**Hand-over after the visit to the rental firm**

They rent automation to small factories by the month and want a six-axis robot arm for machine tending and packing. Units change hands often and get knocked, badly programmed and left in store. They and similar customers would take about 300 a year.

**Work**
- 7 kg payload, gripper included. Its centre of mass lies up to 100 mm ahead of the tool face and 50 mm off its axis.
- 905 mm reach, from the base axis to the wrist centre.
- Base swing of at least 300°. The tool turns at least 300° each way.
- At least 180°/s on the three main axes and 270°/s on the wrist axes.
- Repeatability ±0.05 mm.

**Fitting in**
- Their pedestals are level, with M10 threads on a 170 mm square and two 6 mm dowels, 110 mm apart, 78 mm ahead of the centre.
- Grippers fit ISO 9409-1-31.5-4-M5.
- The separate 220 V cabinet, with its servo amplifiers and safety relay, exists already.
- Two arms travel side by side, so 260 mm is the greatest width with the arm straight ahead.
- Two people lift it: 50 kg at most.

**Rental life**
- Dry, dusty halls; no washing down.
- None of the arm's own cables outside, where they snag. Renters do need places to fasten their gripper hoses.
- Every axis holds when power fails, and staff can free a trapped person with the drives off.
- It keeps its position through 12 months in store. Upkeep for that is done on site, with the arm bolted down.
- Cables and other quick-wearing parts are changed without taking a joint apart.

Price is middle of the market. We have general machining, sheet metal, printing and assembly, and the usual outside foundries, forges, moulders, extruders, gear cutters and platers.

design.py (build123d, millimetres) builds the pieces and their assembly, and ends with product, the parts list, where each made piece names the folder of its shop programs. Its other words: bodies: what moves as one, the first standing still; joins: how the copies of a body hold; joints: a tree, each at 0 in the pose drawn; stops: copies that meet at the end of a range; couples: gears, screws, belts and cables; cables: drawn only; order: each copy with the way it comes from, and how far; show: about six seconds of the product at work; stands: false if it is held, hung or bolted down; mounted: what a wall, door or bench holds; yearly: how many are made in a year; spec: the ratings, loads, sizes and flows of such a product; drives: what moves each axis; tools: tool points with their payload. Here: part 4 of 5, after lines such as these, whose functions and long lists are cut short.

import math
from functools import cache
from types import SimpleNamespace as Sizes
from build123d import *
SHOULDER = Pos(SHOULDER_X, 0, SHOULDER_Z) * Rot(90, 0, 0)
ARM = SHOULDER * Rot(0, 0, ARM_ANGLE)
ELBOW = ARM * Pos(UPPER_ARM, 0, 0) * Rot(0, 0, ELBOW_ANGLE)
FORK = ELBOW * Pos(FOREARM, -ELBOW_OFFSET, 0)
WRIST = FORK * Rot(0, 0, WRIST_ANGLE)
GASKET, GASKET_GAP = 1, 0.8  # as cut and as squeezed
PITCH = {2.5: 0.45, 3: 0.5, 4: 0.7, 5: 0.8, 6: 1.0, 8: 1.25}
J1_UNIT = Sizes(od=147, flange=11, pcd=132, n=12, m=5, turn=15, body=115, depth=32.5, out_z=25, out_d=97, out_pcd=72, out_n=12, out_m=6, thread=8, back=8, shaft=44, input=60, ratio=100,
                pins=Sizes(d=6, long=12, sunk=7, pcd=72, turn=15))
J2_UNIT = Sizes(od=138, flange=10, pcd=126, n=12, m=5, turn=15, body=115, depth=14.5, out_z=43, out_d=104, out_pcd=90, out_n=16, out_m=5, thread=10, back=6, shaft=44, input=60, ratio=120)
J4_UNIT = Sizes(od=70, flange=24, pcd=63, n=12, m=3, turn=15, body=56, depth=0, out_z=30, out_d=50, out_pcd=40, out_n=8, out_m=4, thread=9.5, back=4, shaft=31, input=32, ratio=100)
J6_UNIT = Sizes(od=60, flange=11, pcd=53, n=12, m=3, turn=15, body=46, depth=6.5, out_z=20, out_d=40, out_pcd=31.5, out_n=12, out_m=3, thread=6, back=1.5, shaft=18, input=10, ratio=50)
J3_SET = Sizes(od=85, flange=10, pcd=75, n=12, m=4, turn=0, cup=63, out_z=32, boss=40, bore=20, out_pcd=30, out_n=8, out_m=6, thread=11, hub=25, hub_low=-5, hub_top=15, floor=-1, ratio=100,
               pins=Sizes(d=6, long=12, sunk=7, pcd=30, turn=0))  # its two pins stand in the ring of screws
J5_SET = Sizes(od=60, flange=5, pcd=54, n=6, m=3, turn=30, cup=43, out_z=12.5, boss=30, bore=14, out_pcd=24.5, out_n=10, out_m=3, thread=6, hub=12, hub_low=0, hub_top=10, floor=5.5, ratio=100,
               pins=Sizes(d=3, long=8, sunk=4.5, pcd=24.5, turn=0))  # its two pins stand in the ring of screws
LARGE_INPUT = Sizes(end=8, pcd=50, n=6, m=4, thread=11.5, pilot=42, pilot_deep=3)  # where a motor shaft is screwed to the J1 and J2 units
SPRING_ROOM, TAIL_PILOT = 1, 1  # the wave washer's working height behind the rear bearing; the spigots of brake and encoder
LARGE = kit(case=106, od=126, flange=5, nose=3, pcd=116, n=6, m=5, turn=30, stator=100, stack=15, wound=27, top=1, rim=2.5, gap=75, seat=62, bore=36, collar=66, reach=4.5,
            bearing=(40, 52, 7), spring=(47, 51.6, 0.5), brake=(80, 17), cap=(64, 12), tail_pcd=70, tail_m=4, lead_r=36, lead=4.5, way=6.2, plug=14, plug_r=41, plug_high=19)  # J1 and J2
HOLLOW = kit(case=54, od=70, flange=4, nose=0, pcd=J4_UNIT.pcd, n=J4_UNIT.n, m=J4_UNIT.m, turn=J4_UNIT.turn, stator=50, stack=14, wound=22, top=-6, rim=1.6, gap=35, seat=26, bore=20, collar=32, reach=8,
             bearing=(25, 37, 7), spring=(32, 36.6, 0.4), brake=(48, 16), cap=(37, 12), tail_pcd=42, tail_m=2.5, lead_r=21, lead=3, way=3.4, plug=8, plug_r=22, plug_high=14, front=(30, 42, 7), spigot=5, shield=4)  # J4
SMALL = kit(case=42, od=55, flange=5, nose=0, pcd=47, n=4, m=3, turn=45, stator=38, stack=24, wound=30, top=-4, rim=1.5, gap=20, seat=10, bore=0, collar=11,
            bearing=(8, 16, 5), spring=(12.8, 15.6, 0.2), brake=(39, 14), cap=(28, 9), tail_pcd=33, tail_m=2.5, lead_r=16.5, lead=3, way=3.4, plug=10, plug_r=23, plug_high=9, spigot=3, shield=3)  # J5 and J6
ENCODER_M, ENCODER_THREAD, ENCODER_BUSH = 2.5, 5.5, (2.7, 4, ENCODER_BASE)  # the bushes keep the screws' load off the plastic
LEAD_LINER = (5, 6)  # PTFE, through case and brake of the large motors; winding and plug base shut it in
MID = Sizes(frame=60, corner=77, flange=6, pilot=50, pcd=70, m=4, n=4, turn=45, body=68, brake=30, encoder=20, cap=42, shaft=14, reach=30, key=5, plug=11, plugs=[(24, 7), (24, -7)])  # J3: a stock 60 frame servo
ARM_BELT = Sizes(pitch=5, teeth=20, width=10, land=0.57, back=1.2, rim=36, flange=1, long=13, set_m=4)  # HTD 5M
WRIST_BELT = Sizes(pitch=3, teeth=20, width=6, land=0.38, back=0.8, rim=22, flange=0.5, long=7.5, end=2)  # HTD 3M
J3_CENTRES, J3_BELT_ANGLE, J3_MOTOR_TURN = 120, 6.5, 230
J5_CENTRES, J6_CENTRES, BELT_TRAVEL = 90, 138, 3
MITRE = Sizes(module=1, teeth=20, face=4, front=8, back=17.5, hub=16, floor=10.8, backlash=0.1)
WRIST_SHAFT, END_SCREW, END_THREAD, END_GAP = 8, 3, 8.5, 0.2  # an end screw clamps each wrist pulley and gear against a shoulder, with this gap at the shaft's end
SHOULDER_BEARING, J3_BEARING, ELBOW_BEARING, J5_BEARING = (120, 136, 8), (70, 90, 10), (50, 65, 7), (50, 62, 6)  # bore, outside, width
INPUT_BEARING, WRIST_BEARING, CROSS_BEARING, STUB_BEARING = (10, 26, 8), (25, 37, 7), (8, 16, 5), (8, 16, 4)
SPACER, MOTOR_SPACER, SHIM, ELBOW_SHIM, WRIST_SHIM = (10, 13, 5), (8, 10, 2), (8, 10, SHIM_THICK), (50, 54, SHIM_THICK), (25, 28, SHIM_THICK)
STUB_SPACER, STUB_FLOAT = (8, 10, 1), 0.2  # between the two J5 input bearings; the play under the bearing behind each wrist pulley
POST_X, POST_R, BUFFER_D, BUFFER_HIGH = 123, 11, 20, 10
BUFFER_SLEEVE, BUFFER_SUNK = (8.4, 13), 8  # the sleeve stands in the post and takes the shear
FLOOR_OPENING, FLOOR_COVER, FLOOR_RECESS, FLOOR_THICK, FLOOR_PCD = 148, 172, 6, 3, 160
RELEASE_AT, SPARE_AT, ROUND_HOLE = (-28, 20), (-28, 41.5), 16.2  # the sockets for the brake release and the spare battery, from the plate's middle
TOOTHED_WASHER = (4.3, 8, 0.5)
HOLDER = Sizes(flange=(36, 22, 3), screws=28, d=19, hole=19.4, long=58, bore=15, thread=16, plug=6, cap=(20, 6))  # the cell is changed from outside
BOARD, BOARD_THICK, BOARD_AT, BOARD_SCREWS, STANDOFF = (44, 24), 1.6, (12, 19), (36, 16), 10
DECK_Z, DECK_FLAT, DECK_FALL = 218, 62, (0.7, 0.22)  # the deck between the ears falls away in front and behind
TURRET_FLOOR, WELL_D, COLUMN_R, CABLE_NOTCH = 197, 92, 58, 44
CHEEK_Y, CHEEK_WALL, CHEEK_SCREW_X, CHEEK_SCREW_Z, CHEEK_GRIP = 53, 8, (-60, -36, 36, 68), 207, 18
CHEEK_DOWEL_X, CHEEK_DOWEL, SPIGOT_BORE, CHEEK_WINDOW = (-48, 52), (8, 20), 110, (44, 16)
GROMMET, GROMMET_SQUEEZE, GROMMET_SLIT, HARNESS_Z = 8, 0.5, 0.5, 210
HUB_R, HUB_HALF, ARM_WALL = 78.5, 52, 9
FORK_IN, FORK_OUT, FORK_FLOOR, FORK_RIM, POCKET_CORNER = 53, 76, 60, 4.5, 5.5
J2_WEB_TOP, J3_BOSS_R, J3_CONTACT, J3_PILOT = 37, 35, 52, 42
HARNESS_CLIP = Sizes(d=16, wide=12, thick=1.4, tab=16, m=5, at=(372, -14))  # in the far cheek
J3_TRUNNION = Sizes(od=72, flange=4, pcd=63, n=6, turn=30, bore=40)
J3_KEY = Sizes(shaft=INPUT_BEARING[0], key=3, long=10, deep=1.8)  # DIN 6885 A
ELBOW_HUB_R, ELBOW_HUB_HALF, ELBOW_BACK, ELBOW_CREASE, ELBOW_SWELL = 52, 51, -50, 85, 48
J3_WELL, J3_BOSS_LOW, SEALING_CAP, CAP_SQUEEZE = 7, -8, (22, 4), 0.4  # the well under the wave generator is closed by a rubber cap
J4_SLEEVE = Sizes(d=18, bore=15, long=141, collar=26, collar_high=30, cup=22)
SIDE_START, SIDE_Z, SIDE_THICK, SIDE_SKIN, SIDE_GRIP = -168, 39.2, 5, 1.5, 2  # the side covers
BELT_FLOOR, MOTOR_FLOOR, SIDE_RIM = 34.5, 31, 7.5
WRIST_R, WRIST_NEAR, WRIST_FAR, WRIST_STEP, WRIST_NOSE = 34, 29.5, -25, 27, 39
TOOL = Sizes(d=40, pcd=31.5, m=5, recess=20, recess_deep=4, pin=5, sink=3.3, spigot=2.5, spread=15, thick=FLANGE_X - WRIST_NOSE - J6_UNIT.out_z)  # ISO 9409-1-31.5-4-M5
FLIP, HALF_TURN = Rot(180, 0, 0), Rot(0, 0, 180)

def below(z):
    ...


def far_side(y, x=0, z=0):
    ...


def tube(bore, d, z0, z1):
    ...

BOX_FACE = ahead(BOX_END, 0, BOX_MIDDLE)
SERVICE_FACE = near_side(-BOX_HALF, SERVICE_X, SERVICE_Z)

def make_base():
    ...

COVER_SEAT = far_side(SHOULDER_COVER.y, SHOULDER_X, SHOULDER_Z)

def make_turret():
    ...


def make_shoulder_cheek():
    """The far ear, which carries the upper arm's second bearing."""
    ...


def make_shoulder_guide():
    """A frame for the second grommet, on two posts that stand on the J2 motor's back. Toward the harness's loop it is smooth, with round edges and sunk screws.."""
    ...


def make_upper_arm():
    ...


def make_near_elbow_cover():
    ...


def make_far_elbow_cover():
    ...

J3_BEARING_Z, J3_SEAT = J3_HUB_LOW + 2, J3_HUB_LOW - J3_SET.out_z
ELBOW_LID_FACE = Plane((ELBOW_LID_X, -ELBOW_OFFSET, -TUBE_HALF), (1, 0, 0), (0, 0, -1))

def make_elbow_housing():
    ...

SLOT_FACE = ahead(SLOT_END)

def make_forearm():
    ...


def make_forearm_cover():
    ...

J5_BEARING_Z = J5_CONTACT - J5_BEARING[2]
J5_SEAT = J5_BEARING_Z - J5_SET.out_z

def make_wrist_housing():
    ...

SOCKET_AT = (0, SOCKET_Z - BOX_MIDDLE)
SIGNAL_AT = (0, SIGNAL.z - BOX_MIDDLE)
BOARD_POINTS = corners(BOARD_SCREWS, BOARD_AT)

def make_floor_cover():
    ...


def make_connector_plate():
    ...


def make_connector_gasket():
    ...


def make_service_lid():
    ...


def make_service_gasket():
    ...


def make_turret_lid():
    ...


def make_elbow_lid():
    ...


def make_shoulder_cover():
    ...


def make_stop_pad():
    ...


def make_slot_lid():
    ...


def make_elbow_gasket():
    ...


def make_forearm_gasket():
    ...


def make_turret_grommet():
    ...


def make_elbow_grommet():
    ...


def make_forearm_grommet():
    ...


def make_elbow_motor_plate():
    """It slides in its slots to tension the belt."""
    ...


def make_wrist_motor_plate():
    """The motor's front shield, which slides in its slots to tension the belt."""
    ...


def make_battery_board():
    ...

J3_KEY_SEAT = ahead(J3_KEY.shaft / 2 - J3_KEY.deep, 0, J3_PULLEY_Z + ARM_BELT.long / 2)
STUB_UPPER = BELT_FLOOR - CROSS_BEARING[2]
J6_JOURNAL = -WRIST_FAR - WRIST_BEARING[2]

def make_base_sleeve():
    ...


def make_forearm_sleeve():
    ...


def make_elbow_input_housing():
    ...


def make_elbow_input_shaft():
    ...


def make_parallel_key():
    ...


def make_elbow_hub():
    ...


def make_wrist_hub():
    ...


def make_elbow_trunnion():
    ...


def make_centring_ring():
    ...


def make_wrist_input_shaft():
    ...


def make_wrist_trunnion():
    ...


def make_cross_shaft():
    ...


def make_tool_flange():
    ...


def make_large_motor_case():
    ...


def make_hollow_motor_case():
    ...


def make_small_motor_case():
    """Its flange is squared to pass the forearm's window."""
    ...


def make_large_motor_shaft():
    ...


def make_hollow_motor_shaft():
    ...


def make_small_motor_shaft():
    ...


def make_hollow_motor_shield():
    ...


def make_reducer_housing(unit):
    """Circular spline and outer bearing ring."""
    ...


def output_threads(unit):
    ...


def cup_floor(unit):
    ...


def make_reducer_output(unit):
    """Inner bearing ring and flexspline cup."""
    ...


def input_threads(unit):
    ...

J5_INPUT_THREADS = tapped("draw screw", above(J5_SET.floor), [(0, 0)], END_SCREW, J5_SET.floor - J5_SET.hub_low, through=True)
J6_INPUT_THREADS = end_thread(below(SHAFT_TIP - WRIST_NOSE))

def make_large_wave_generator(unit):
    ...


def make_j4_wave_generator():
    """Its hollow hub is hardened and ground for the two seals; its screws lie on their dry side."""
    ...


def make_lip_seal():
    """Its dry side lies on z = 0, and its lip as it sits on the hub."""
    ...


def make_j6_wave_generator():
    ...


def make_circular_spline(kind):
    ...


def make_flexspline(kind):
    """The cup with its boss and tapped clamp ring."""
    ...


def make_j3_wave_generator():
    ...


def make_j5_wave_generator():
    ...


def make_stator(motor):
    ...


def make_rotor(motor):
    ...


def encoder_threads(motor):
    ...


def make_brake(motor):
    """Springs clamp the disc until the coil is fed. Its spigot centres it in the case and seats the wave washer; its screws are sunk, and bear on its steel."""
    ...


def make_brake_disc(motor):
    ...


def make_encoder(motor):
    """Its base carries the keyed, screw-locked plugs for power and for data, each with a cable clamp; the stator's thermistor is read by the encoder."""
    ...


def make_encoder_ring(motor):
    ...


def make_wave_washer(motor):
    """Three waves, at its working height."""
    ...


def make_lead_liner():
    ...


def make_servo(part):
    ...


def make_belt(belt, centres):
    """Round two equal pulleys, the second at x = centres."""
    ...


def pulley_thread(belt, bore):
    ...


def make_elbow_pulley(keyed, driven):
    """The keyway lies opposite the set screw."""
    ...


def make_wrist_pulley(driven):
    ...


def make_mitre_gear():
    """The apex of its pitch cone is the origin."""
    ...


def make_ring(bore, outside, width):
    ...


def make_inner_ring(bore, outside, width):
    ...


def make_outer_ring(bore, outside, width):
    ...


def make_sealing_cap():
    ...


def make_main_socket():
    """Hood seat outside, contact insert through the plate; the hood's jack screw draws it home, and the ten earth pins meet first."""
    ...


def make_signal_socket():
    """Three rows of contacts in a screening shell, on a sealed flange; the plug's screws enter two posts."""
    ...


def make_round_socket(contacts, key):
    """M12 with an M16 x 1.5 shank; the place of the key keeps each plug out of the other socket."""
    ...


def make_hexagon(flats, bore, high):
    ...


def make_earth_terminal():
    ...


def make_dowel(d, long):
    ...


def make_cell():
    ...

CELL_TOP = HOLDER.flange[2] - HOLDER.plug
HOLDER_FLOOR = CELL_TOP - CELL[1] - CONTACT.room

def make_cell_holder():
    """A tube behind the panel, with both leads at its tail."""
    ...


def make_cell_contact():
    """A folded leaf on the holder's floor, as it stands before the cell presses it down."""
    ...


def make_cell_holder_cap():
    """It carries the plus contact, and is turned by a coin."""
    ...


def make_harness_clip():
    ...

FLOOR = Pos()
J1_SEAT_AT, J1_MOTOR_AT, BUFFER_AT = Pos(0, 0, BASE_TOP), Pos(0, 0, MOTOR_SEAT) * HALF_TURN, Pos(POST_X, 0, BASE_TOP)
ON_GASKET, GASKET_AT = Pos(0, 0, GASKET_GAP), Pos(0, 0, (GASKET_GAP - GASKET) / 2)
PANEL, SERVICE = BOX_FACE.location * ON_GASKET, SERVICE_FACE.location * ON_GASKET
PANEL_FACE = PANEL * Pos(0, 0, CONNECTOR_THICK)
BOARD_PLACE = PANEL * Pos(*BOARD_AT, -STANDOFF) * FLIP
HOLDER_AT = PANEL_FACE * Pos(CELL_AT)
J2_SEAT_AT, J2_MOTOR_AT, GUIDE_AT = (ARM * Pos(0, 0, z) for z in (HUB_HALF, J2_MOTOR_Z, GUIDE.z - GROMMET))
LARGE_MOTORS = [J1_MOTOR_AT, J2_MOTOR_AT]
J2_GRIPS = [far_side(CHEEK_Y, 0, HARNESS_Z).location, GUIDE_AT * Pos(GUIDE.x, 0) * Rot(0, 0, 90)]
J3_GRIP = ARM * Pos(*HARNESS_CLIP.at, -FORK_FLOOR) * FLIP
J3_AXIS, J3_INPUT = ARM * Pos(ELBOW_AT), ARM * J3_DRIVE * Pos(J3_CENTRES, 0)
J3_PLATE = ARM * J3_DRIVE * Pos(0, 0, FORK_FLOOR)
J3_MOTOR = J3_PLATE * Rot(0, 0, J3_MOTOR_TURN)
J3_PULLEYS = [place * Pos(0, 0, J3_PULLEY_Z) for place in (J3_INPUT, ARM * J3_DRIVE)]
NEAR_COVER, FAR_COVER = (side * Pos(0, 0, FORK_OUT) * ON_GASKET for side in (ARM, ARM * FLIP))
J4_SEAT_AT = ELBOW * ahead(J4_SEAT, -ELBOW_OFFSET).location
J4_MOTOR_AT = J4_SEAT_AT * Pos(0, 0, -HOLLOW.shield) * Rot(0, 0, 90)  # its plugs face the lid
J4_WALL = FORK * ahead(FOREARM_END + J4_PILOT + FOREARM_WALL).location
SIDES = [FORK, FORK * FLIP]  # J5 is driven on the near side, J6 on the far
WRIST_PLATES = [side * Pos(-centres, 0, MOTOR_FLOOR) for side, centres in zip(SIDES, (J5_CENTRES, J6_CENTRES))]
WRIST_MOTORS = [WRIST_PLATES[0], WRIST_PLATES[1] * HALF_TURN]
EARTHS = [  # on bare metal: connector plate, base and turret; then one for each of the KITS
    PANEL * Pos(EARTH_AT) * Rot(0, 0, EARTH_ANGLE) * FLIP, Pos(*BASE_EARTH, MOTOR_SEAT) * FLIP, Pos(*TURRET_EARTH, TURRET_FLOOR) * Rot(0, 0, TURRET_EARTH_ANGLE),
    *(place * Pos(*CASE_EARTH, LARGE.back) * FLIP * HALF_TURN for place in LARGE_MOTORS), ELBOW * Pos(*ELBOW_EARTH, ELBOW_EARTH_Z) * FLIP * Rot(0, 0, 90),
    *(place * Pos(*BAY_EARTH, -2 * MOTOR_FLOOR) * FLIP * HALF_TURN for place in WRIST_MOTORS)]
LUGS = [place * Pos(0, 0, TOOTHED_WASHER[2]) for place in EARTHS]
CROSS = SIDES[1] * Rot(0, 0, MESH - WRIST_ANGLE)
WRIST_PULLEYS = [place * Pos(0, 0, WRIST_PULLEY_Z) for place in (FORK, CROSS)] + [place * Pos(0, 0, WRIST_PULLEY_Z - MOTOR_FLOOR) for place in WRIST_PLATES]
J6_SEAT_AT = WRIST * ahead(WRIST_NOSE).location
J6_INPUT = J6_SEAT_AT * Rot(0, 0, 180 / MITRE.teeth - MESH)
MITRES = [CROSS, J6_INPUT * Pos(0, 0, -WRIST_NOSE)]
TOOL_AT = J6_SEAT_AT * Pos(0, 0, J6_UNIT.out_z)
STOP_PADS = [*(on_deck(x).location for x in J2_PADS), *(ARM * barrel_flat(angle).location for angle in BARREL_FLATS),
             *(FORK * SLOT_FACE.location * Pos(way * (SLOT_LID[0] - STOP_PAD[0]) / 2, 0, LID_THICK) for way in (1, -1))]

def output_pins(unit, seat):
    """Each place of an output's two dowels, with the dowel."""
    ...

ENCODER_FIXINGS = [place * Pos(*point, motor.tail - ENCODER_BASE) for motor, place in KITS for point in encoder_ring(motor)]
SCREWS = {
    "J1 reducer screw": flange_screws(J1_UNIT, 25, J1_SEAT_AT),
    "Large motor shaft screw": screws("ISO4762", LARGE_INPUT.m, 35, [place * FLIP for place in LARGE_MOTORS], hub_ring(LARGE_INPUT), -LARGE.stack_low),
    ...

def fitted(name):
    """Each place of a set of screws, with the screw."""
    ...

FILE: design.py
if __name__ == "__main__":
    forearm_cover, forearm_gasket, elbow_gasket, motor_plate = make_forearm_cover(), make_forearm_gasket(), make_elbow_gasket(), make_wrist_motor_plate()
    mitre_gear, shim, dowel, stop_pad, turret_grommet = make_mitre_gear(), make_ring(*SHIM), make_dowel(*CHEEK_DOWEL), make_stop_pad(), make_turret_grommet()
    socket_nut, standoff = make_hexagon(19, 16, 3), make_hexagon(5.5, 3, STANDOFF)
    input_rings, small_rings = ((make_inner_ring(*size), make_outer_ring(*size)) for size in (INPUT_BEARING, CROSS_BEARING))
    input_seats = [J3_INPUT * Pos(0, 0, J3_CONTACT + k * INPUT_BEARING[2]) for k in (0, 1)]
    cross_seats = [CROSS * Pos(0, 0, z) for z in (J6_JOURNAL, BELT_FLOOR - CROSS_BEARING[2])]
    large_seats = [place * Pos(0, 0, LARGE.bearing_z) for place in LARGE_MOTORS]
    small_seats = [place * Pos(0, 0, z) for place in WRIST_PLATES for z in (SMALL.bearing_z, -SMALL.spigot)]
    hollow_seats = [J4_MOTOR_AT * Pos(0, 0, z) for z in (HOLLOW.bearing_z, -HOLLOW.spigot)]
    assembly = Compound(children=[
        FLOOR * make_base(),  # Base-1
        J1_SEAT_AT * make_reducer_housing(J1_UNIT),  # J1 circular spline-1
        J1_SEAT_AT * make_reducer_output(J1_UNIT),  # J1 flexspline-1
        J1_SEAT_AT * make_large_wave_generator(J1_UNIT),  # J1 wave generator-1
        *[place * make_large_motor_case() for place in LARGE_MOTORS],  # Large motor case
        *[place * make_stator(LARGE) for place in LARGE_MOTORS],  # Large motor stator
        *[place * make_brake(LARGE) for place in LARGE_MOTORS],  # Large motor brake
        *[place * make_encoder(LARGE) for place in LARGE_MOTORS],  # Large motor encoder
        *[place * make_large_motor_shaft() for place in LARGE_MOTORS],  # Large motor shaft
        *[place * make_rotor(LARGE) for place in LARGE_MOTORS],  # Large motor rotor
        *[place * make_brake_disc(LARGE) for place in LARGE_MOTORS],  # Large motor brake disc
        *[place * make_encoder_ring(LARGE) for place in LARGE_MOTORS],  # Large motor encoder ring
        *[place * make_inner_ring(*LARGE.bearing) for place in large_seats],  # Large motor bearing inner ring
        *[place * make_outer_ring(*LARGE.bearing) for place in large_seats],  # Large motor bearing outer ring
        *[place * Pos(0, 0, -SPRING_ROOM) * make_wave_washer(LARGE) for place in large_seats],  # Large motor wave washer
        *[place * Pos(LARGE.lead_r, 0) * make_lead_liner() for place in LARGE_MOTORS],  # Lead liner
        *[place * make_ring(*ENCODER_BUSH) for place in ENCODER_FIXINGS],  # Encoder bush
        *[place * pin for place, pin in output_pins(J1_UNIT, J1_SEAT_AT)],  # J1 output pin
        below(FLOOR_RECESS).location * make_floor_cover(),  # Floor cover-1
        BUFFER_AT * tube(*BUFFER_SLEEVE, -BUFFER_SUNK, BUFFER_HIGH),  # Buffer sleeve-1
        BUFFER_AT * make_ring(BUFFER_SLEEVE[1], BUFFER_D, BUFFER_HIGH),  # Buffer-1
        SERVICE_FACE.location * GASKET_AT * make_service_gasket(),  # Service gasket-1
        SERVICE * make_service_lid(),  # Service lid-1
        BOX_FACE.location * GASKET_AT * make_connector_gasket(),  # Connector gasket-1
        PANEL * make_connector_plate(),  # Connector plate-1
        PANEL_FACE * Pos(SOCKET_AT) * make_main_socket(),  # Main socket-1
        PANEL_FACE * Pos(SIGNAL_AT) * make_signal_socket(),  # Signal socket-1
        PANEL_FACE * Pos(RELEASE_AT) * make_round_socket(8, 25),  # Round socket-1
        PANEL * Pos(*RELEASE_AT, -3) * socket_nut,  # Round socket nut-1
        PANEL_FACE * Pos(SPARE_AT) * make_round_socket(5, 135),  # Battery socket-1
        PANEL * Pos(*SPARE_AT, -3) * socket_nut,  # Battery socket nut-1
        *[PANEL * Pos(*point, -STANDOFF) * standoff for point in BOARD_POINTS],  # Standoff
        BOARD_PLACE * make_battery_board(),  # Battery board-1
        HOLDER_AT * make_cell_holder(),  # Cell holder-1
        HOLDER_AT * Pos(0, 0, HOLDER_FLOOR) * make_cell_contact(),  # Cell holder contact-1
        HOLDER_AT * Pos(0, 0, CELL_TOP) * make_cell(),  # Cell-1
        HOLDER_AT * Pos(0, 0, HOLDER.flange[2]) * make_cell_holder_cap(),  # Cell holder cap-1
        *[place * make_ring(*TOOTHED_WASHER) for place in EARTHS],  # Toothed washer
        *[place * make_earth_terminal() for place in LUGS],  # Earth terminal
        *[place * stop_pad for place in STOP_PADS],  # Stop pad

        FLOOR * make_turret(),  # Turret-1
        Pos(0, 0, TURRET_FLOOR) * make_base_sleeve(),  # Base sleeve-1
        Pos(0, 0, DECK_Z) * make_turret_lid(),  # Turret lid-1
        *[place * turret_grommet for place in J2_GRIPS],  # Turret grommet
        FLOOR * make_shoulder_cheek(),  # Shoulder cheek-1
        COVER_SEAT.location * make_shoulder_cover(),  # Shoulder cover-1
        *[far_side(CHEEK_Y - CHEEK_DOWEL[1] / 2, x, CHEEK_SCREW_Z).location * dowel for x in CHEEK_DOWEL_X],  # Cheek dowel
        SHOULDER * Pos(0, 0, -HUB_HALF) * make_inner_ring(*SHOULDER_BEARING),  # Shoulder bearing inner ring-1
        ARM * Pos(0, 0, -HUB_HALF) * make_outer_ring(*SHOULDER_BEARING),  # Shoulder bearing outer ring-1
        J2_SEAT_AT * make_reducer_housing(J2_UNIT),  # J2 circular spline-1
        SHOULDER * Pos(0, 0, HUB_HALF) * make_reducer_output(J2_UNIT),  # J2 flexspline-1
        J2_SEAT_AT * make_large_wave_generator(J2_UNIT),  # J2 wave generator-1

        ARM * make_upper_arm(),  # Upper arm-1
        GUIDE_AT * make_shoulder_guide(),  # Shoulder guide-1
        J3_GRIP * make_harness_clip(),  # Harness clip-1
        NEAR_COVER * make_near_elbow_cover(),  # Near elbow cover-1
        FAR_COVER * make_far_elbow_cover(),  # Far elbow cover-1
        *[ARM * Pos(0, 0, z) * GASKET_AT * elbow_gasket for z in (FORK_OUT, -FORK_OUT - GASKET_GAP)],  # Elbow gasket
        J3_PLATE * make_elbow_motor_plate(),  # Elbow motor plate-1
        J3_MOTOR * make_servo("case"),  # Elbow motor case-1
        J3_MOTOR * make_servo("stator"),  # Elbow motor stator-1
        J3_PLATE * make_servo("rotor"),  # Elbow motor rotor-1
        J3_MOTOR * make_servo("brake"),  # Elbow motor brake-1
        J3_MOTOR * make_servo("encoder"),  # Elbow motor encoder-1
        J3_PULLEYS[0] * HALF_TURN * make_elbow_pulley(J3_KEY, driven=True),  # Elbow input pulley-1
        J3_PULLEYS[1] * HALF_TURN * make_elbow_pulley(MID, driven=False),  # Elbow motor pulley-1
        J3_PULLEYS[1] * Pos(0, 0, ARM_BELT.long / 2) * make_belt(ARM_BELT, J3_CENTRES),  # J3 belt-1
        J3_AXIS * make_elbow_input_housing(),  # Elbow input housing-1
        J3_INPUT * make_elbow_input_shaft(),  # Elbow input shaft-1
        J3_INPUT * J3_KEY_SEAT.location * make_parallel_key(),  # Parallel key-1
        *[place * input_rings[0] for place in input_seats],  # Input bearing inner ring
        *[place * input_rings[1] for place in input_seats],  # Input bearing outer ring
        J3_PULLEYS[0] * Pos(0, 0, -SPACER[2]) * make_ring(*SPACER),  # Pulley spacer-1
        J3_AXIS * FLIP * make_elbow_trunnion(),  # Elbow trunnion-1
        J3_AXIS * Pos(0, 0, -FORK_FLOOR - J3_TRUNNION.flange) * Rot(0, 0, -90) * make_elbow_grommet(),  # Elbow grommet-1
        J3_AXIS * Pos(0, 0, -ELBOW_HUB_HALF) * make_inner_ring(*ELBOW_BEARING),  # Elbow bearing inner ring-1
        ELBOW * Pos(0, 0, -ELBOW_HUB_HALF) * make_outer_ring(*ELBOW_BEARING),  # Elbow bearing outer ring-1

        J3_AXIS * FLIP * Pos(0, 0, ELBOW_HUB_HALF) * make_ring(*ELBOW_SHIM),  # Elbow shim-1
        J3_AXIS * make_elbow_hub(),  # Elbow hub-1
        J3_AXIS * Pos(0, 0, J3_BEARING_Z) * make_inner_ring(*J3_BEARING),  # J3 bearing inner ring-1
        ELBOW * Pos(0, 0, J3_BEARING_Z) * make_outer_ring(*J3_BEARING),  # J3 bearing outer ring-1
        ELBOW * Pos(0, 0, J3_SEAT) * make_circular_spline(J3_SET),  # J3 circular spline-1
        J3_AXIS * Pos(0, 0, J3_SEAT) * make_flexspline(J3_SET),  # J3 flexspline-1
        J3_INPUT * Pos(0, 0, J3_SEAT) * make_j3_wave_generator(),  # J3 wave generator-1
        *[place * pin for place, pin in output_pins(J3_SET, J3_AXIS * Pos(0, 0, J3_SEAT))],  # J3 output pin

        ELBOW * make_elbow_housing(),  # Elbow housing-1
        ELBOW * ELBOW_LID_FACE.location * make_elbow_lid(),  # Elbow lid-1
        ELBOW * Pos(0, 0, J3_BOSS_LOW) * make_sealing_cap(),  # Sealing cap-1
        J4_SEAT_AT * make_reducer_housing(J4_UNIT),  # J4 circular spline-1
        J4_SEAT_AT * make_reducer_output(J4_UNIT),  # J4 flexspline-1
        J4_SEAT_AT * make_j4_wave_generator(),  # J4 wave generator-1
        J4_SEAT_AT * make_lip_seal(),  # J4 input seal-1
        J4_SEAT_AT * Pos(0, 0, cup_floor(J4_UNIT)) * FLIP * make_lip_seal(),  # J4 output seal-1
        J4_MOTOR_AT * make_hollow_motor_shield(),  # Hollow motor shield-1
        J4_MOTOR_AT * make_hollow_motor_case(),  # Hollow motor case-1
        J4_MOTOR_AT * make_stator(HOLLOW),  # Hollow motor stator-1
        J4_MOTOR_AT * make_brake(HOLLOW),  # Hollow motor brake-1
        J4_MOTOR_AT * make_encoder(HOLLOW),  # Hollow motor encoder-1
        J4_MOTOR_AT * make_hollow_motor_shaft(),  # Hollow motor shaft-1
        J4_MOTOR_AT * make_rotor(HOLLOW),  # Hollow motor rotor-1
        J4_MOTOR_AT * make_brake_disc(HOLLOW),  # Hollow motor brake disc-1
        J4_MOTOR_AT * make_encoder_ring(HOLLOW),  # Hollow motor encoder ring-1
        hollow_seats[0] * make_inner_ring(*HOLLOW.bearing),  # Hollow motor bearing inner ring-1
        hollow_seats[0] * make_outer_ring(*HOLLOW.bearing),  # Hollow motor bearing outer ring-1
        hollow_seats[0] * Pos(0, 0, -SPRING_ROOM) * make_wave_washer(HOLLOW),  # Hollow motor wave washer-1
        hollow_seats[1] * make_inner_ring(*HOLLOW.front),  # Shield bearing inner ring-1
        hollow_seats[1] * make_outer_ring(*HOLLOW.front),  # Shield bearing outer ring-1

        FORK * make_forearm(),  # Forearm-1
        J4_WALL * make_forearm_sleeve(),  # Forearm sleeve-1
        J4_WALL * Pos(0, 0, J4_SLEEVE.collar_high - GROMMET) * make_forearm_grommet(),  # Forearm grommet-1
        FORK * SLOT_FACE.location * make_slot_lid(),  # Slot lid-1
        *[side * Pos(0, 0, SIDE_Z) * GASKET_AT * forearm_gasket for side in SIDES],  # Forearm gasket
        *[side * Pos(0, 0, SIDE_Z) * ON_GASKET * forearm_cover for side in SIDES],  # Forearm cover
        *[place * motor_plate for place in WRIST_PLATES],  # Wrist motor plate
        *[place * make_small_motor_case() for place in WRIST_MOTORS],  # Small motor case
        *[place * make_stator(SMALL) for place in WRIST_MOTORS],  # Small motor stator
        *[place * make_brake(SMALL) for place in WRIST_MOTORS],  # Small motor brake
        *[place * make_encoder(SMALL) for place in WRIST_MOTORS],  # Small motor encoder
        *[place * make_small_motor_shaft() for place in WRIST_PLATES],  # Small motor shaft
        *[place * make_rotor(SMALL) for place in WRIST_PLATES],  # Small motor rotor
        *[place * make_brake_disc(SMALL) for place in WRIST_PLATES],  # Small motor brake disc
        *[place * make_encoder_ring(SMALL) for place in WRIST_PLATES],  # Small motor encoder ring
        *[place * small_rings[0] for place in small_seats],  # Small motor bearing inner ring
        *[place * small_rings[1] for place in small_seats],  # Small motor bearing outer ring
        *[place * Pos(0, 0, -SPRING_ROOM) * make_wave_washer(SMALL) for place in small_seats[::2]],  # Small motor wave washer
        *[place * Pos(0, 0, -MOTOR_SPACER[2]) * make_ring(*MOTOR_SPACER) for place in WRIST_PULLEYS[2:]],  # Motor spacer
        *[place * make_wrist_pulley(driven=True) for place in WRIST_PULLEYS[:2]],  # Wrist pulley
        *[place * make_wrist_pulley(driven=False) for place in WRIST_PULLEYS[2:]],  # Wrist motor pulley
        WRIST_PULLEYS[2] * Pos(0, 0, WRIST_BELT.long / 2) * make_belt(WRIST_BELT, J5_CENTRES),  # J5 belt-1
        WRIST_PULLEYS[3] * Pos(0, 0, WRIST_BELT.long / 2) * make_belt(WRIST_BELT, J6_CENTRES),  # J6 belt-1
        FORK * make_centring_ring(),  # Centring ring-1
        FORK * make_wrist_input_shaft(),  # Wrist input shaft-1
        FORK * Pos(0, 0, J5_BEARING_Z) * make_inner_ring(*STUB_BEARING),  # J5 locating bearing inner ring-1
        FORK * Pos(0, 0, J5_BEARING_Z) * make_outer_ring(*STUB_BEARING),  # J5 locating bearing outer ring-1
        FORK * Pos(0, 0, STUB_UPPER - STUB_SPACER[2]) * make_ring(*STUB_SPACER),  # Bearing spacer-1
        FORK * Pos(0, 0, STUB_UPPER) * small_rings[0],  # J5 input bearing inner ring-1
        FORK * Pos(0, 0, STUB_UPPER) * small_rings[1],  # J5 input bearing outer ring-1
        SIDES[1] * make_wrist_trunnion(),  # Wrist trunnion-1
        CROSS * make_cross_shaft(),  # Cross shaft-1
        *[place * small_rings[0] for place in cross_seats],  # Cross bearing inner ring
        *[place * small_rings[1] for place in cross_seats],  # Cross bearing outer ring
        *[place * Pos(0, 0, z) * shim for place, z in ((CROSS, MITRE.back), (CROSS, BELT_FLOOR), (FORK, BELT_FLOOR))],  # Shim ring
        *[place * mitre_gear for place in MITRES],  # Mitre gear

        WRIST * make_wrist_housing(),  # Wrist housing-1
        FORK * Pos(0, 0, WRIST_FAR) * make_inner_ring(*WRIST_BEARING),  # Wrist bearing inner ring-1
        WRIST * Pos(0, 0, WRIST_FAR) * make_outer_ring(*WRIST_BEARING),  # Wrist bearing outer ring-1
        SIDES[1] * Pos(0, 0, -WRIST_FAR) * make_ring(*WRIST_SHIM),  # Wrist shim-1
        FORK * make_wrist_hub(),  # Wrist hub-1
        FORK * Pos(0, 0, J5_BEARING_Z) * make_inner_ring(*J5_BEARING),  # J5 bearing inner ring-1
        WRIST * Pos(0, 0, J5_BEARING_Z) * make_outer_ring(*J5_BEARING),  # J5 bearing outer ring-1
        WRIST * Pos(0, 0, J5_SEAT) * make_circular_spline(J5_SET),  # J5 circular spline-1
        FORK * Pos(0, 0, J5_SEAT) * make_flexspline(J5_SET),  # J5 flexspline-1
        FORK * Pos(0, 0, J5_SEAT) * make_j5_wave_generator(),  # J5 wave generator-1
        *[place * pin for place, pin in output_pins(J5_SET, FORK * Pos(0, 0, J5_SEAT))],  # J5 output pin
        J6_SEAT_AT * make_reducer_housing(J6_UNIT),  # J6 circular spline-1
        J6_SEAT_AT * Rot(0, 0, TOOL.spread) * make_reducer_output(J6_UNIT),  # J6 flexspline-1
        J6_INPUT * make_j6_wave_generator(),  # J6 wave generator-1
        TOOL_AT * make_tool_flange(),  # Tool flange-1

        *[place * screw for place, screw in fitted("J1 reducer screw")],  # J1 reducer screw
        *[place * screw for place, screw in fitted("Large motor shaft screw")],  # Large motor shaft screw
        *[place * screw for place, screw in fitted("J1 motor screw")],  # J1 motor screw
        *[place * screw for place, screw in fitted("Large motor tail screw")],  # Large motor tail screw
        *[place * screw for place, screw in fitted("Floor cover screw")],  # Floor cover screw
        *[place * screw for place, screw in fitted("Buffer screw")],  # Buffer screw
        *[place * screw for place, screw in fitted("Service lid screw")],  # Service lid screw
        *[place * screw for place, screw in fitted("Socket screw")],  # Socket screw
        *[place * screw for place, screw in fitted("Standoff screw")],  # Standoff screw
        *[place * screw for place, screw in fitted("Board screw")],  # Board screw
        *[place * screw for place, screw in fitted("Encoder screw")],  # Encoder screw
        *[place * screw for place, screw in fitted("Earth screw")],  # Earth screw
        *[place * screw for place, screw in fitted("Bonding screw")],  # Bonding screw
        *[place * screw for place, screw in fitted("Connector plate screw")],  # Connector plate screw
        *[place * screw for place, screw in fitted("J1 output screw")],  # J1 output screw
        *[place * screw for place, screw in fitted("Turret lid screw")],  # Turret lid screw
        *[place * screw for place, screw in fitted("J2 reducer screw")],  # J2 reducer screw
        *[place * screw for place, screw in fitted("J2 motor screw")],  # J2 motor screw
        *[place * screw for place, screw in fitted("Guide screw")],  # Guide screw
        *[place * screw for place, screw in fitted("Shoulder stop screw")],  # Shoulder stop screw
        *[place * screw for place, screw in fitted("Shoulder ring screw")],  # Shoulder ring screw
        *[place * screw for place, screw in fitted("Cheek screw")],  # Cheek screw
        *[place * screw for place, screw in fitted("Shoulder cover screw")],  # Shoulder cover screw
        *[place * screw for place, screw in fitted("J3 reducer screw")],  # J3 reducer screw
        *[place * screw for place, screw in fitted("Elbow hub screw")],  # Elbow hub screw
        *[place * screw for place, screw in fitted("J3 draw screw")],  # J3 draw screw
        *[place * screw for place, screw in fitted("Hollow motor tail screw")],  # Hollow motor tail screw
        *[place * screw for place, screw in fitted("J4 motor screw")],  # J4 motor screw
        *[place * screw for place, screw in fitted("J4 reducer screw")],  # J4 reducer screw
        *[place * screw for place, screw in fitted("Elbow stop screw")],  # Elbow stop screw
        *[place * screw for place, screw in fitted("Elbow lid screw")],  # Elbow lid screw
        *[place * screw for place, screw in fitted("J3 output screw")],  # J3 output screw
        *[place * screw for place, screw in fitted("Elbow trunnion screw")],  # Elbow trunnion screw
        *[place * screw for place, screw in fitted("Harness clip screw")],  # Harness clip screw
        *[place * screw for place, screw in fitted("J3 motor screw")],  # J3 motor screw
        *[place * screw for place, screw in fitted("J3 plate screw")],  # J3 plate screw
        *[place * screw for place, screw in fitted("J3 set screw")],  # J3 set screw
        *[place * screw for place, screw in fitted("Near cover screw")],  # Near cover screw
        *[place * screw for place, screw in fitted("Far cover screw")],  # Far cover screw
        *[place * screw for place, screw in fitted("Near mount screw")],  # Near mount screw
        *[place * screw for place, screw in fitted("Far mount screw")],  # Far mount screw
        *[place * screw for place, screw in fitted("J4 output screw")],  # J4 output screw
        *[place * screw for place, screw in fitted("Slot lid screw")],  # Slot lid screw
        *[place * screw for place, screw in fitted("J5 reducer screw")],  # J5 reducer screw
        *[place * screw for place, screw in fitted("Wrist hub screw")],  # Wrist hub screw
        *[place * screw for place, screw in fitted("Centring ring screw")],  # Centring ring screw
        *[place * screw for place, screw in fitted("J6 reducer screw")],  # J6 reducer screw
        *[place * screw for place, screw in fitted("Tool flange screw")],  # Tool flange screw
        *[place * screw for place, screw in fitted("Mitre end screw")],  # Mitre end screw
        *[place * screw for place, screw in fitted("J5 output screw")],  # J5 output screw
        *[place * screw for place, screw in fitted("J5 draw screw")],  # J5 draw screw
        *[place * screw for place, screw in fitted("Wrist trunnion screw")],  # Wrist trunnion screw
        *[place * screw for place, screw in fitted("Wrist motor screw")],  # Wrist motor screw
        *[place * screw for place, screw in fitted("Small motor tail screw")],  # Small motor tail screw
        *[place * screw for place, screw in fitted("Wrist plate screw")],  # Wrist plate screw
        *[place * screw for place, screw in fitted("Pulley end screw")],  # Pulley end screw
        *[place * screw for place, screw in fitted("Side cover screw")],  # Side cover screw
        *[place * screw for place, screw in fitted("Side mount screw")],  # Side mount screw
    ])


# ================================================================ the product
def xyz(vector):
    return [round(v, 3) for v in vector]


def spot(frame, *point):
    return xyz((frame * Pos(*point)).position)


def heading(frame, *way):
    return [round(v, 6) for v in ((frame * Pos(*way)).position - frame.position).normalized()]


MOTOR_PARTS = ("case", "stator", "brake", "encoder"), ("shaft", "rotor", "brake disc", "encoder ring")  # standing and turning
COUNT = {name: len(kind.places) for name, kind in SCREWS.items()} | {
    "Standoff": len(BOARD_POINTS), "Toothed washer": len(EARTHS), "Earth terminal": len(LUGS), "Stop pad": len(STOP_PADS), "Shim ring": 3, "Encoder bush": len(ENCODER_FIXINGS)} | dict.fromkeys([
    "Turret grommet", "Cheek dowel", "Elbow gasket", "Forearm gasket", "Forearm cover", "Wrist motor plate", "Motor spacer", "Wrist pulley", "Wrist motor pulley", "Mitre gear",
    "J1 output pin", "J3 output pin", "J5 output pin"], 2)


def copies(*names):
    """All copies of these pieces; a name that ends in a number is that one copy."""
    return [copy for name in names for copy in ([name] if name.rpartition("-")[2].isdigit() else [f"{name}-{k + 1}" for k in range(COUNT.get(name, 1))])]


def some(name, first, last):
    return [f"{name}-{k}" for k in range(first, last + 1)]


def parts_of(motor, k, *parts):
    return [f"{motor} motor {part}-{k}" for part in parts]


def rings(side, place, *numbers):
    return [f"{place} bearing {side} ring-{k}" for k in numbers or (1,)]


def bearing(place, k=1):
    return [*rings("inner", place, k), *rings("outer", place, k)]


def motor_bearings(motor, k):
    """The rear bearing, and the front one unless the reducer's input bearings stand in for it."""
    return {"Large": [("Large motor", k)], "Hollow": [("Hollow motor", k), ("Shield", k)], "Small": [("Small motor", 2 * k - 1), ("Small motor", 2 * k)]}[motor]


def kit_number(motor, k):
    """A motor's place among the KITS, from 1."""
    return {"Large": 0, "Hollow": 2, "Small": 3}[motor] + k


def encoder_fixings(name, motor, k):
    return some(name, 2 * kit_number(motor, k) - 1, 2 * kit_number(motor, k))


def lug(k):
    return [f"Toothed washer-{k}", f"Earth terminal-{k}", f"Bonding screw-{k - 1}"]


def still_parts(motor, k=1):
    return [*parts_of(motor, k, *MOTOR_PARTS[0], "wave washer"), *some(f"{motor} motor tail screw", 3 * k - 2, 3 * k), *(bearing(*which)[1] for which in motor_bearings(motor, k)),
            *encoder_fixings("Encoder bush", motor, k), *encoder_fixings("Encoder screw", motor, k), *lug(3 + kit_number(motor, k))]


def turning_parts(motor, k=1):
    return [*parts_of(motor, k, *MOTOR_PARTS[1]), *(bearing(*which)[0] for which in motor_bearings(motor, k))]


def whole_reducer(joint):
    return [f"{joint} {part}" for part in ("circular spline", "flexspline", "wave generator")]


def made(name, material, finish):
    return {name: {"folder": name.lower().replace(" ", "_"), "material": material, "finish": finish}}


def bought(name, material, finish, grams, *threads):
    return {"bought": name, "material": material, "finish": finish, "grams": grams} | ({"threads": [thread for group in threads for thread in group]} if threads else {})


def threads_of(hole):
    return [{"male": False, "d": hole.d, "pitch": PITCH[hole.d], "from": spot(hole.face.location, *point, 0), "to": spot(hole.face.location, *point, -hole.depth)} for point in hole.points]


def axial_thread(male, d, pitch, z0, z1):
    return [{"male": male, "d": d, "pitch": pitch, "from": [0, 0, z0], "to": [0, 0, z1]}]


def reducer(joint, unit, kind, grams, cam=(), finish="steel"):
    name = f"strain wave reducer, {kind}, {unit.ratio}:1, greased"
    return dict(zip(whole_reducer(joint), (bought(name, "alloy steel", finish, grams[0]), bought(name, "alloy steel", finish, grams[1], threads_of(output_threads(unit))),
                                           bought(name, "alloy steel", "ground steel", grams[2], *map(threads_of, cam)))))


def sealed_reducer(*words):
    pieces = reducer(*words)
    return pieces | {f"{words[0]} {end} seal": bought(pieces[f"{words[0]} flexspline"]["bought"], "rubber FKM", "#5a3a28 rubber", 4) for end in ("input", "output")}


def kit_motor(size, motor, torque, holds, preload, grams):
    pair = f"frameless servo motor {motor.stator} x {motor.stack}, wound for 220 V, {torque} N m, 6000 rpm, potted, with thermistor and sleeved leads"
    brake = f"hollow spring-applied brake {motor.brake[0]} x {motor.brake[1]}, 24 V, {holds} N m"
    encoder = f"absolute multi-turn kit encoder {motor.cap[0]}, 17 bit, 5 V, with thermistor input, plug base and earth lead"
    parts = (("stator", pair, "electrical steel and copper", "copper"), ("rotor", pair, "steel and magnets", "ground steel"), ("brake", brake, "steel", "zinc steel"), ("brake disc", brake, "steel", "steel"),
             ("encoder", encoder, "PBT", "#a02020 plastic"), ("encoder ring", encoder, "steel and ferrite", "steel"))
    pieces = {f"{size} motor {part}": bought(*entry, g) for (part, *entry), g in zip(parts, grams)}
    pieces[f"{size} motor brake"]["threads"] = threads_of(encoder_threads(motor))
    washer = "wave spring washer {1} x {0} x {2}".format(*motor.spring) + f", {preload} N at {SPRING_ROOM} high"
    return pieces | {f"{size} motor wave washer": steel_ring("", motor.spring) | {"bought": washer, "material": "spring steel", "flexible": True}}


def servo(size, rating, grams):
    name = f"AC servo motor 220 V {rating}, 3000 rpm, with oil seal, 24 V brake of 1.27 N m and 17-bit absolute encoder"
    parts = (("case", "aluminium", "black paint"), ("stator", "electrical steel and copper", "copper"), ("rotor", "steel and magnets", "ground steel"), ("brake", "steel", "dark grey paint"), ("encoder", "PBT", "#a02020 plastic"))
    return {f"{size} motor {part}": bought(name, material, finish, g) for (part, material, finish), g in zip(parts, grams)}


def thin_bearing(place, size, kind, grams):
    name = "thin section bearing {} x {} x {}, {}, sealed".format(*size, kind)
    return {f"{place} bearing {side} ring": bought(name, "bearing steel", "ground steel", g) for side, g in zip(("inner", "outer"), grams)}


def sealed_bearings(number, size, grams, *places):
    """Their contact seals keep the grease of J3 and of the wrist from the belts, and their own from the brakes."""
    name = "deep groove ball bearing {}-2RS, {} x {} x {}, sealed".format(number, *size)
    return {f"{place} bearing {side} ring": bought(name, "bearing steel", "ground steel", g) for place in places for side, g in zip(("inner", "outer"), grams)}


def toothed_belt(belt, centres, grams):
    long = 2 * centres + belt.teeth * belt.pitch
    return bought(f"timing belt round-tooth {belt.pitch} mm, {belt.width} wide, endless, {long} long, {long // belt.pitch} teeth", "rubber CR", "black rubber", grams) | {"flexible": True}


def toothed_pulley(belt, bore, grams, *threads):
    return bought(f"timing pulley HTD {belt.pitch}M, {belt.teeth} teeth, {belt.width} mm belt, {bore}", "aluminium", "aluminium", grams, *map(threads_of, threads))


def steel_ring(kind, size):
    return bought("{} {} x {} x {}".format(kind, *size), "steel", "steel", round(0.00785 * math.pi / 4 * (size[1] ** 2 - size[0] ** 2) * size[2], 1))


def hardened_pin(pins):
    return bought(f"hardened dowel pin {pins.d} m6 x {pins.long}, steel, ISO 8734", "hardened steel, 60 HRC", "ground steel", round(0.00785 * math.pi / 4 * pins.d ** 2 * pins.long, 1))


def round_socket(name, kind):
    unit = f"black M12 panel socket with M16 shank and nut, {kind}"
    return {name: bought(unit, "brass", "black paint", 20, axial_thread(True, 16, 1.5, -15, 0)), f"{name} nut": bought(unit, "brass", "nickel", 3, axial_thread(False, 16, 1.5, 0, 3))}


def screw_entry(kind):
    name = f"{kind.standard} M{kind.m}x{kind.long}"
    if kind.standard == "DIN7984":
        return bought(f"low head socket screw {name}", "steel 8.8", kind.finish, round(4 + 0.33 * kind.long), axial_thread(True, kind.m, PITCH[kind.m], 0, -kind.long))
    return {"bought": f"{name} {kind.grade}".strip(), "finish": kind.finish}


WHITE, D_BORE = "#e9e9e7 paint", f"bore {WRIST_SHAFT} with flat, for an end screw"
UNIT, BUFFER = "closed unit with input bearings and crossed roller bearing", f"polyurethane buffer {BUFFER_D} x {BUFFER_HIGH}, 90 Shore A, bonded to a steel sleeve"
CELL_HOLDER = "sealed panel-mount holder for one AA cell, with screw cap and leads"
PIECES = {}
for names, material, finish in [
        (("Base", "Turret", "Shoulder cheek", "Upper arm", "Near elbow cover", "Far elbow cover", "Elbow housing", "Forearm", "Wrist housing"), "aluminium A356", WHITE),
        (("Forearm cover", "Service lid"), "aluminium 6061-T6", WHITE),
        (("Shoulder cover", "Elbow lid", "Slot lid"), "aluminium 5052-H32", WHITE),
        (("Connector plate", "Turret lid"), "mild steel S235", WHITE),
        (("Floor cover", "Elbow motor plate"), "mild steel S235", "zinc steel"),
        (("Service gasket", "Connector gasket", "Elbow gasket", "Forearm gasket"), "rubber NBR", "light grey rubber"),
        (("Stop pad",), "rubber NBR", "#e9e9e7 rubber"),
        (("Turret grommet", "Elbow grommet", "Forearm grommet"), "rubber NBR", "black rubber"),
        (("Base sleeve",), "acetal (POM)", "white plastic"),
        (("Shoulder guide",), "PA12", "white plastic"),
        (("Large motor case", "Hollow motor case", "Hollow motor shield", "Small motor case", "Wrist motor plate", "Elbow input housing", "Forearm sleeve"), "aluminium 6061-T6", "aluminium"),
        (("Large motor shaft", "Hollow motor shaft", "Small motor shaft", "Elbow input shaft", "Elbow hub", "Elbow trunnion", "Wrist hub", "Centring ring", "Wrist input shaft", "Wrist trunnion", "Cross shaft"),
         "alloy steel 42CrMo4", "steel"),
        (("Tool flange",), "alloy steel 42CrMo4", "blackened steel"),
        (("Battery board",), "FR4", "green plastic")]:
    for name in names:
        PIECES |= made(name, material, finish)
PIECES |= {
    **reducer("J1", J1_UNIT, f"light hollow high-torque size 32, {UNIT}, two dowel holes in its output", (2050, 510, 900), [input_threads(J1_UNIT)]),
    **reducer("J2", J2_UNIT, f"high-torque size 32, {UNIT}", (1340, 700, 1060), [input_threads(J2_UNIT)]),
    **reducer("J3", J3_SET, "high-torque cup component set size 25, with two dowel holes", (180, 100, 140)),
    **sealed_reducer("J4", J4_UNIT, "flat hollow size 20, closed unit with crossed roller bearing and a lip seal at each end of its input", (355, 115, 110)),
    **reducer("J5", J5_SET, "flat cup component set size 17, with two dowel holes", (50, 28, 28), [J5_INPUT_THREADS]),
    **reducer("J6", J6_UNIT, f"flat size 17, {UNIT}", (195, 65, 90), [J6_INPUT_THREADS], "blackened steel"),
    **kit_motor("Large", LARGE, 2.4, 3, 35, (540, 145, 390, 60, 60, 45)),
    **kit_motor("Hollow", HOLLOW, 0.5, 0.5, 35, (120, 40, 115, 15, 15, 10)),
    **kit_motor("Small", SMALL, 0.32, 0.35, 18, (125, 32, 85, 12, 12, 6)),
    **servo("Elbow", "400 W, 1.27 N m, 60 frame", (200, 560, 440, 410, 40)),
    **thin_bearing("Shoulder", SHOULDER_BEARING, "radial", (62, 108)),
    **thin_bearing("J3", J3_BEARING, "four-point", (55, 75)),
    **thin_bearing("Elbow", ELBOW_BEARING, "radial", (21, 30)),
    **thin_bearing("J5", J5_BEARING, "four-point", (15, 21)),
    **thin_bearing("Large motor", LARGE.bearing, "radial", (14, 19)),
    **thin_bearing("Shield", HOLLOW.front, "radial", (11, 15)),
    **sealed_bearings(6000, INPUT_BEARING, (7, 12), "Input"),
    **sealed_bearings(6805, WRIST_BEARING, (9, 13), "Hollow motor", "Wrist"),
    **sealed_bearings(688, CROSS_BEARING, (1.5, 2.5), "Small motor", "J5 input", "Cross"),
    **{f"J5 locating bearing {side} ring": bought("miniature ball bearing {} x {} x {}, open".format(*STUB_BEARING), "bearing steel", "ground steel", g) for side, g in (("inner", 1), ("outer", 2))},
    **{f"{joint} output pin": hardened_pin(unit.pins) for joint, unit in (("J1", J1_UNIT), ("J3", J3_SET), ("J5", J5_SET))},
    "Bearing spacer": steel_ring("shim ring", STUB_SPACER), "Encoder bush": steel_ring("spacer sleeve", ENCODER_BUSH),
    "Lead liner": bought("PTFE tube {} x {}, cut to length".format(*LEAD_LINER), "PTFE", "white plastic", 0.5),
    "J3 belt": toothed_belt(ARM_BELT, J3_CENTRES, 13), "J5 belt": toothed_belt(WRIST_BELT, J5_CENTRES, 4), "J6 belt": toothed_belt(WRIST_BELT, J6_CENTRES, 5),
    "Elbow input pulley": toothed_pulley(ARM_BELT, f"two flanges, bore {J3_KEY.shaft}, keyed", 21, pulley_thread(ARM_BELT, J3_KEY.shaft)),
    "Elbow motor pulley": toothed_pulley(ARM_BELT, f"one flange, bore {MID.shaft}, keyed", 19, pulley_thread(ARM_BELT, MID.shaft)),
    "Wrist pulley": toothed_pulley(WRIST_BELT, f"two flanges, {D_BORE}", 4), "Wrist motor pulley": toothed_pulley(WRIST_BELT, f"one flange, {D_BORE}", 4),
    "Mitre gear": bought(f"mitre bevel gear module {MITRE.module}, {MITRE.teeth} teeth, hardened, {D_BORE}", "hardened steel", "steel", 13),
    "Pulley spacer": steel_ring("spacer sleeve", SPACER), "Motor spacer": steel_ring("spacer sleeve", MOTOR_SPACER),
    "Shim ring": steel_ring("shim ring", SHIM), "Elbow shim": steel_ring("shim ring", ELBOW_SHIM), "Wrist shim": steel_ring("shim ring", WRIST_SHIM),
    "Sealing cap": bought("bore sealing cap {} x {}, nbr".format(*SEALING_CAP), "rubber NBR", "black rubber", 3),
    "Buffer": bought(BUFFER, "polyurethane rubber", "#c8c8c6 rubber", 2), "Buffer sleeve": bought(BUFFER, "steel", "steel", 11),
    "Parallel key": bought(f"parallel key DIN 6885 A {J3_KEY.key} x {J3_KEY.key} x {J3_KEY.long}", "steel C45", "steel", 0.7),
    "Cell": bought("primary lithium thionyl chloride cell ER14505, 3.6 V, 2.4 Ah", "steel", "purple plastic", 19),
    "Cell holder": bought(CELL_HOLDER, "PA66", "black plastic", 14, axial_thread(False, HOLDER.thread, 1, CELL_TOP - 2, HOLDER.flange[2])),
    "Cell holder contact": bought(CELL_HOLDER, "spring steel", "nickel", 0.2) | {"flexible": True},
    "Cell holder cap": bought(CELL_HOLDER, "PA66", "black plastic", 4, axial_thread(True, HOLDER.thread, 1, -HOLDER.plug, 0)),
    "Harness clip": bought(f"nylon P-clip {HARNESS_CLIP.d}", "PA66", "white plastic", 2) | {"flexible": True},
    "Main socket": bought("rectangular multipole panel socket for power, 32 crimp contacts and 10 leading earth contacts, 250 V, 16 A, keyed, with jack screw and cable clamp", "PA66", "black plastic", 95),
    "Signal socket": bought("sealed high-density D-sub panel socket, 44 crimp contacts, 60 V, 3 A, screened, with screw posts and cable clamp", "PBT and steel", "black plastic", 25),
    **round_socket("Round socket", "A-coded, 8 contacts, 30 V, 2 A"), **round_socket("Battery socket", "B-coded, 5 contacts, 60 V, 4 A"),
    "Standoff": bought(f"brass board pillar M3 x {STANDOFF}, tapped through", "brass", "brass", 1.8, axial_thread(False, 3, PITCH[3], 0, STANDOFF)),
    "Earth terminal": bought("bare earth lug M4, 0.5 to 1.5 mm2", "copper", "tin", 1),
    "Toothed washer": bought("toothed lock washer DIN 6797 A 4.3", "spring steel", "zinc steel", 0.1),
    "Cheek dowel": {"bought": "ISO2338 {}x{}".format(*CHEEK_DOWEL)},
    **{name: screw_entry(kind) for name, kind in SCREWS.items()}}

BODIES = {
    "frame": copies("Base"),
    "J1 rotor": copies(*turning_parts("Large", 1), "J1 wave generator", *some("Large motor shaft screw", 1, LARGE_INPUT.n)),
    "turret": copies("Turret", "J1 flexspline", "J1 output screw", "J1 output pin", "Base sleeve", "Turret lid", "Turret lid screw", "Turret grommet-1", *lug(3), *some("Stop pad", 1, 2),
                     "Shoulder cheek", "Cheek dowel", "Cheek screw", "Shoulder cover", "Shoulder cover screw", "Shoulder bearing inner ring", "J2 flexspline", "Shoulder ring screw"),
    "J2 rotor": copies(*turning_parts("Large", 2), "J2 wave generator", *some("Large motor shaft screw", LARGE_INPUT.n + 1, 2 * LARGE_INPUT.n)),

    "upper arm": copies("Upper arm", "J2 circular spline", "J2 reducer screw", *still_parts("Large", 2), "Lead liner-2", "J2 motor screw", "Shoulder bearing outer ring", "Shoulder stop screw", *some("Stop pad", 3, 4),
                        "Shoulder guide", "Guide screw", "Turret grommet-2", "Harness clip", "Harness clip screw",
                        "Near elbow cover", "Far elbow cover", "Elbow gasket", "Near cover screw", "Far cover screw", "Near mount screw", "Far mount screw",
                        "Elbow motor plate", *parts_of("Elbow", 1, *MOTOR_PARTS[0]), "J3 motor screw", "J3 plate screw", "J3 belt", "Elbow input housing", *rings("outer", "Input", 1, 2),
                        "J3 flexspline", "Elbow hub", "Elbow hub screw", "J3 output pin", "J3 bearing inner ring", "J3 output screw", "Elbow trunnion", "Elbow trunnion screw", "Elbow grommet", "Elbow bearing inner ring", "Elbow shim"),
    "J3 input": copies("J3 wave generator", "J3 draw screw", "Elbow input shaft", *rings("inner", "Input", 1, 2), "Pulley spacer", "Parallel key", "Elbow input pulley", "J3 set screw-1"),
    "J3 rotor": copies("Elbow motor rotor", "Elbow motor pulley", "J3 set screw-2"),
    "elbow": copies("Elbow housing", "J3 circular spline", "J3 reducer screw", "J3 bearing outer ring", "Sealing cap", "Elbow bearing outer ring", "Elbow lid", "Elbow lid screw", "Elbow stop screw",
                    "J4 circular spline", "J4 input seal", "J4 reducer screw", "Hollow motor shield", *still_parts("Hollow")),
    "J4 rotor": copies(*turning_parts("Hollow"), "J4 wave generator", "J4 motor screw"),
    "forearm": copies("Forearm", "J4 flexspline", "J4 output seal", "J4 output screw", "Forearm sleeve", "Forearm grommet", "Slot lid", "Slot lid screw", *some("Stop pad", 5, 6),
                      "Forearm gasket", "Forearm cover", "Side cover screw", "Side mount screw", "Wrist motor plate", *still_parts("Small", 1), *still_parts("Small", 2), "Wrist motor screw", "Wrist plate screw",
                      "J5 belt", "J6 belt", "Centring ring", "Centring ring screw", *rings("outer", "J5 locating"), *rings("outer", "J5 input"),
                      "J5 flexspline", "Wrist hub", "Wrist hub screw", "J5 output pin", "J5 bearing inner ring", "J5 output screw",
                      "Wrist trunnion", "Wrist trunnion screw", *rings("outer", "Cross", 1, 2), "Wrist bearing inner ring", "Wrist shim"),
    "J5 input": copies("J5 wave generator", "Wrist input shaft", *rings("inner", "J5 locating"), "Bearing spacer", *rings("inner", "J5 input"), "Shim ring-3", "Wrist pulley-1", "J5 draw screw"),
    "J5 rotor": copies(*turning_parts("Small", 1), "Motor spacer-1", "Wrist motor pulley-1", "Pulley end screw-2"),
    "wrist": copies("Wrist housing", "J5 circular spline", "J5 reducer screw", "J5 bearing outer ring", "Wrist bearing outer ring", "J6 circular spline", "J6 reducer screw"),
    "J6 input": copies("J6 wave generator", "Mitre gear-2", "Mitre end screw-2"),
    "J6 cross shaft": copies("Cross shaft", *rings("inner", "Cross", 1, 2), *some("Shim ring", 1, 2), "Mitre gear-1", "Mitre end screw-1", "Wrist pulley-2", "Pulley end screw-1"),
    "J6 rotor": copies(*turning_parts("Small", 2), "Motor spacer-2", "Wrist motor pulley-2", "Pulley end screw-3"),
    "flange": copies("Tool flange", "J6 flexspline", "Tool flange screw")}


def bonded_motor(motor, k, *shields):
    """The seats of a motor that is built in the shop; shields: what holds its front bearing. The rear bearing's outer ring stays dry, and slides before its wave washer."""
    case, stator, shaft, rotor, ring = parts_of(motor, k, "case", "stator", "shaft", "rotor", "encoder ring")
    rear, *front = motor_bearings(motor, k)
    seats = [pair for which, shield in zip(front, shields) for pair in zip(bearing(*which), (shaft, shield))]
    return [(stator, case), (rotor, shaft), (ring, shaft), (bearing(*rear)[0], shaft), *seats]


def hinge(name, on, frame, moves=None, limits=None):
    """About the frame's z."""
    return {"name": name, "type": "hinge", "on": on, "moves": moves or name, "at": spot(frame, 0, 0, 0), "axis": heading(frame, 0, 0, 1)} | ({"range": limits} if limits else {})


def through_reducer(follows, joint, ratio, output="flexspline"):
    return {"follows": follows, "drive": joint, "ratio": ratio, "between": [f"{joint} wave generator-1", f"{joint} {output}-1"], "unit": True}


def drive(joint, motor, k, rated, peak, speed):
    return {"joint": joint, "by": [f"{motor} motor stator-{k}", f"{motor} motor rotor-{k}"], "rated": rated, "peak": peak, "speed": speed, "brake": True}


def put(frame, way, travel, *names):
    return {"put": copies(*names) if names[0][0] != "@" else list(names), "from": heading(frame, *way), "travel": travel}


def drive_in(name, first=1, last=None):
    """A set of screws, along their own axis."""
    kind = SCREWS[name]
    return put(kind.places[first - 1], OUT, kind.long + 35, *some(name, first, last or len(kind.places)))


def group(name, first, *steps):
    return {"group": name, "steps": [{"put": copies(*first)}, *steps]}


def motor_body(motor, k, frame):
    case, stator = parts_of(motor, k, "case", "stator")
    return [[case], put(frame, OUT, 50, stator)]


def motor_rotor(joint, motor, k, frame):
    shaft, rotor = parts_of(motor, k, "shaft", "rotor")
    return group(f"{joint} rotor", [shaft], put(frame, IN, 80, rotor))
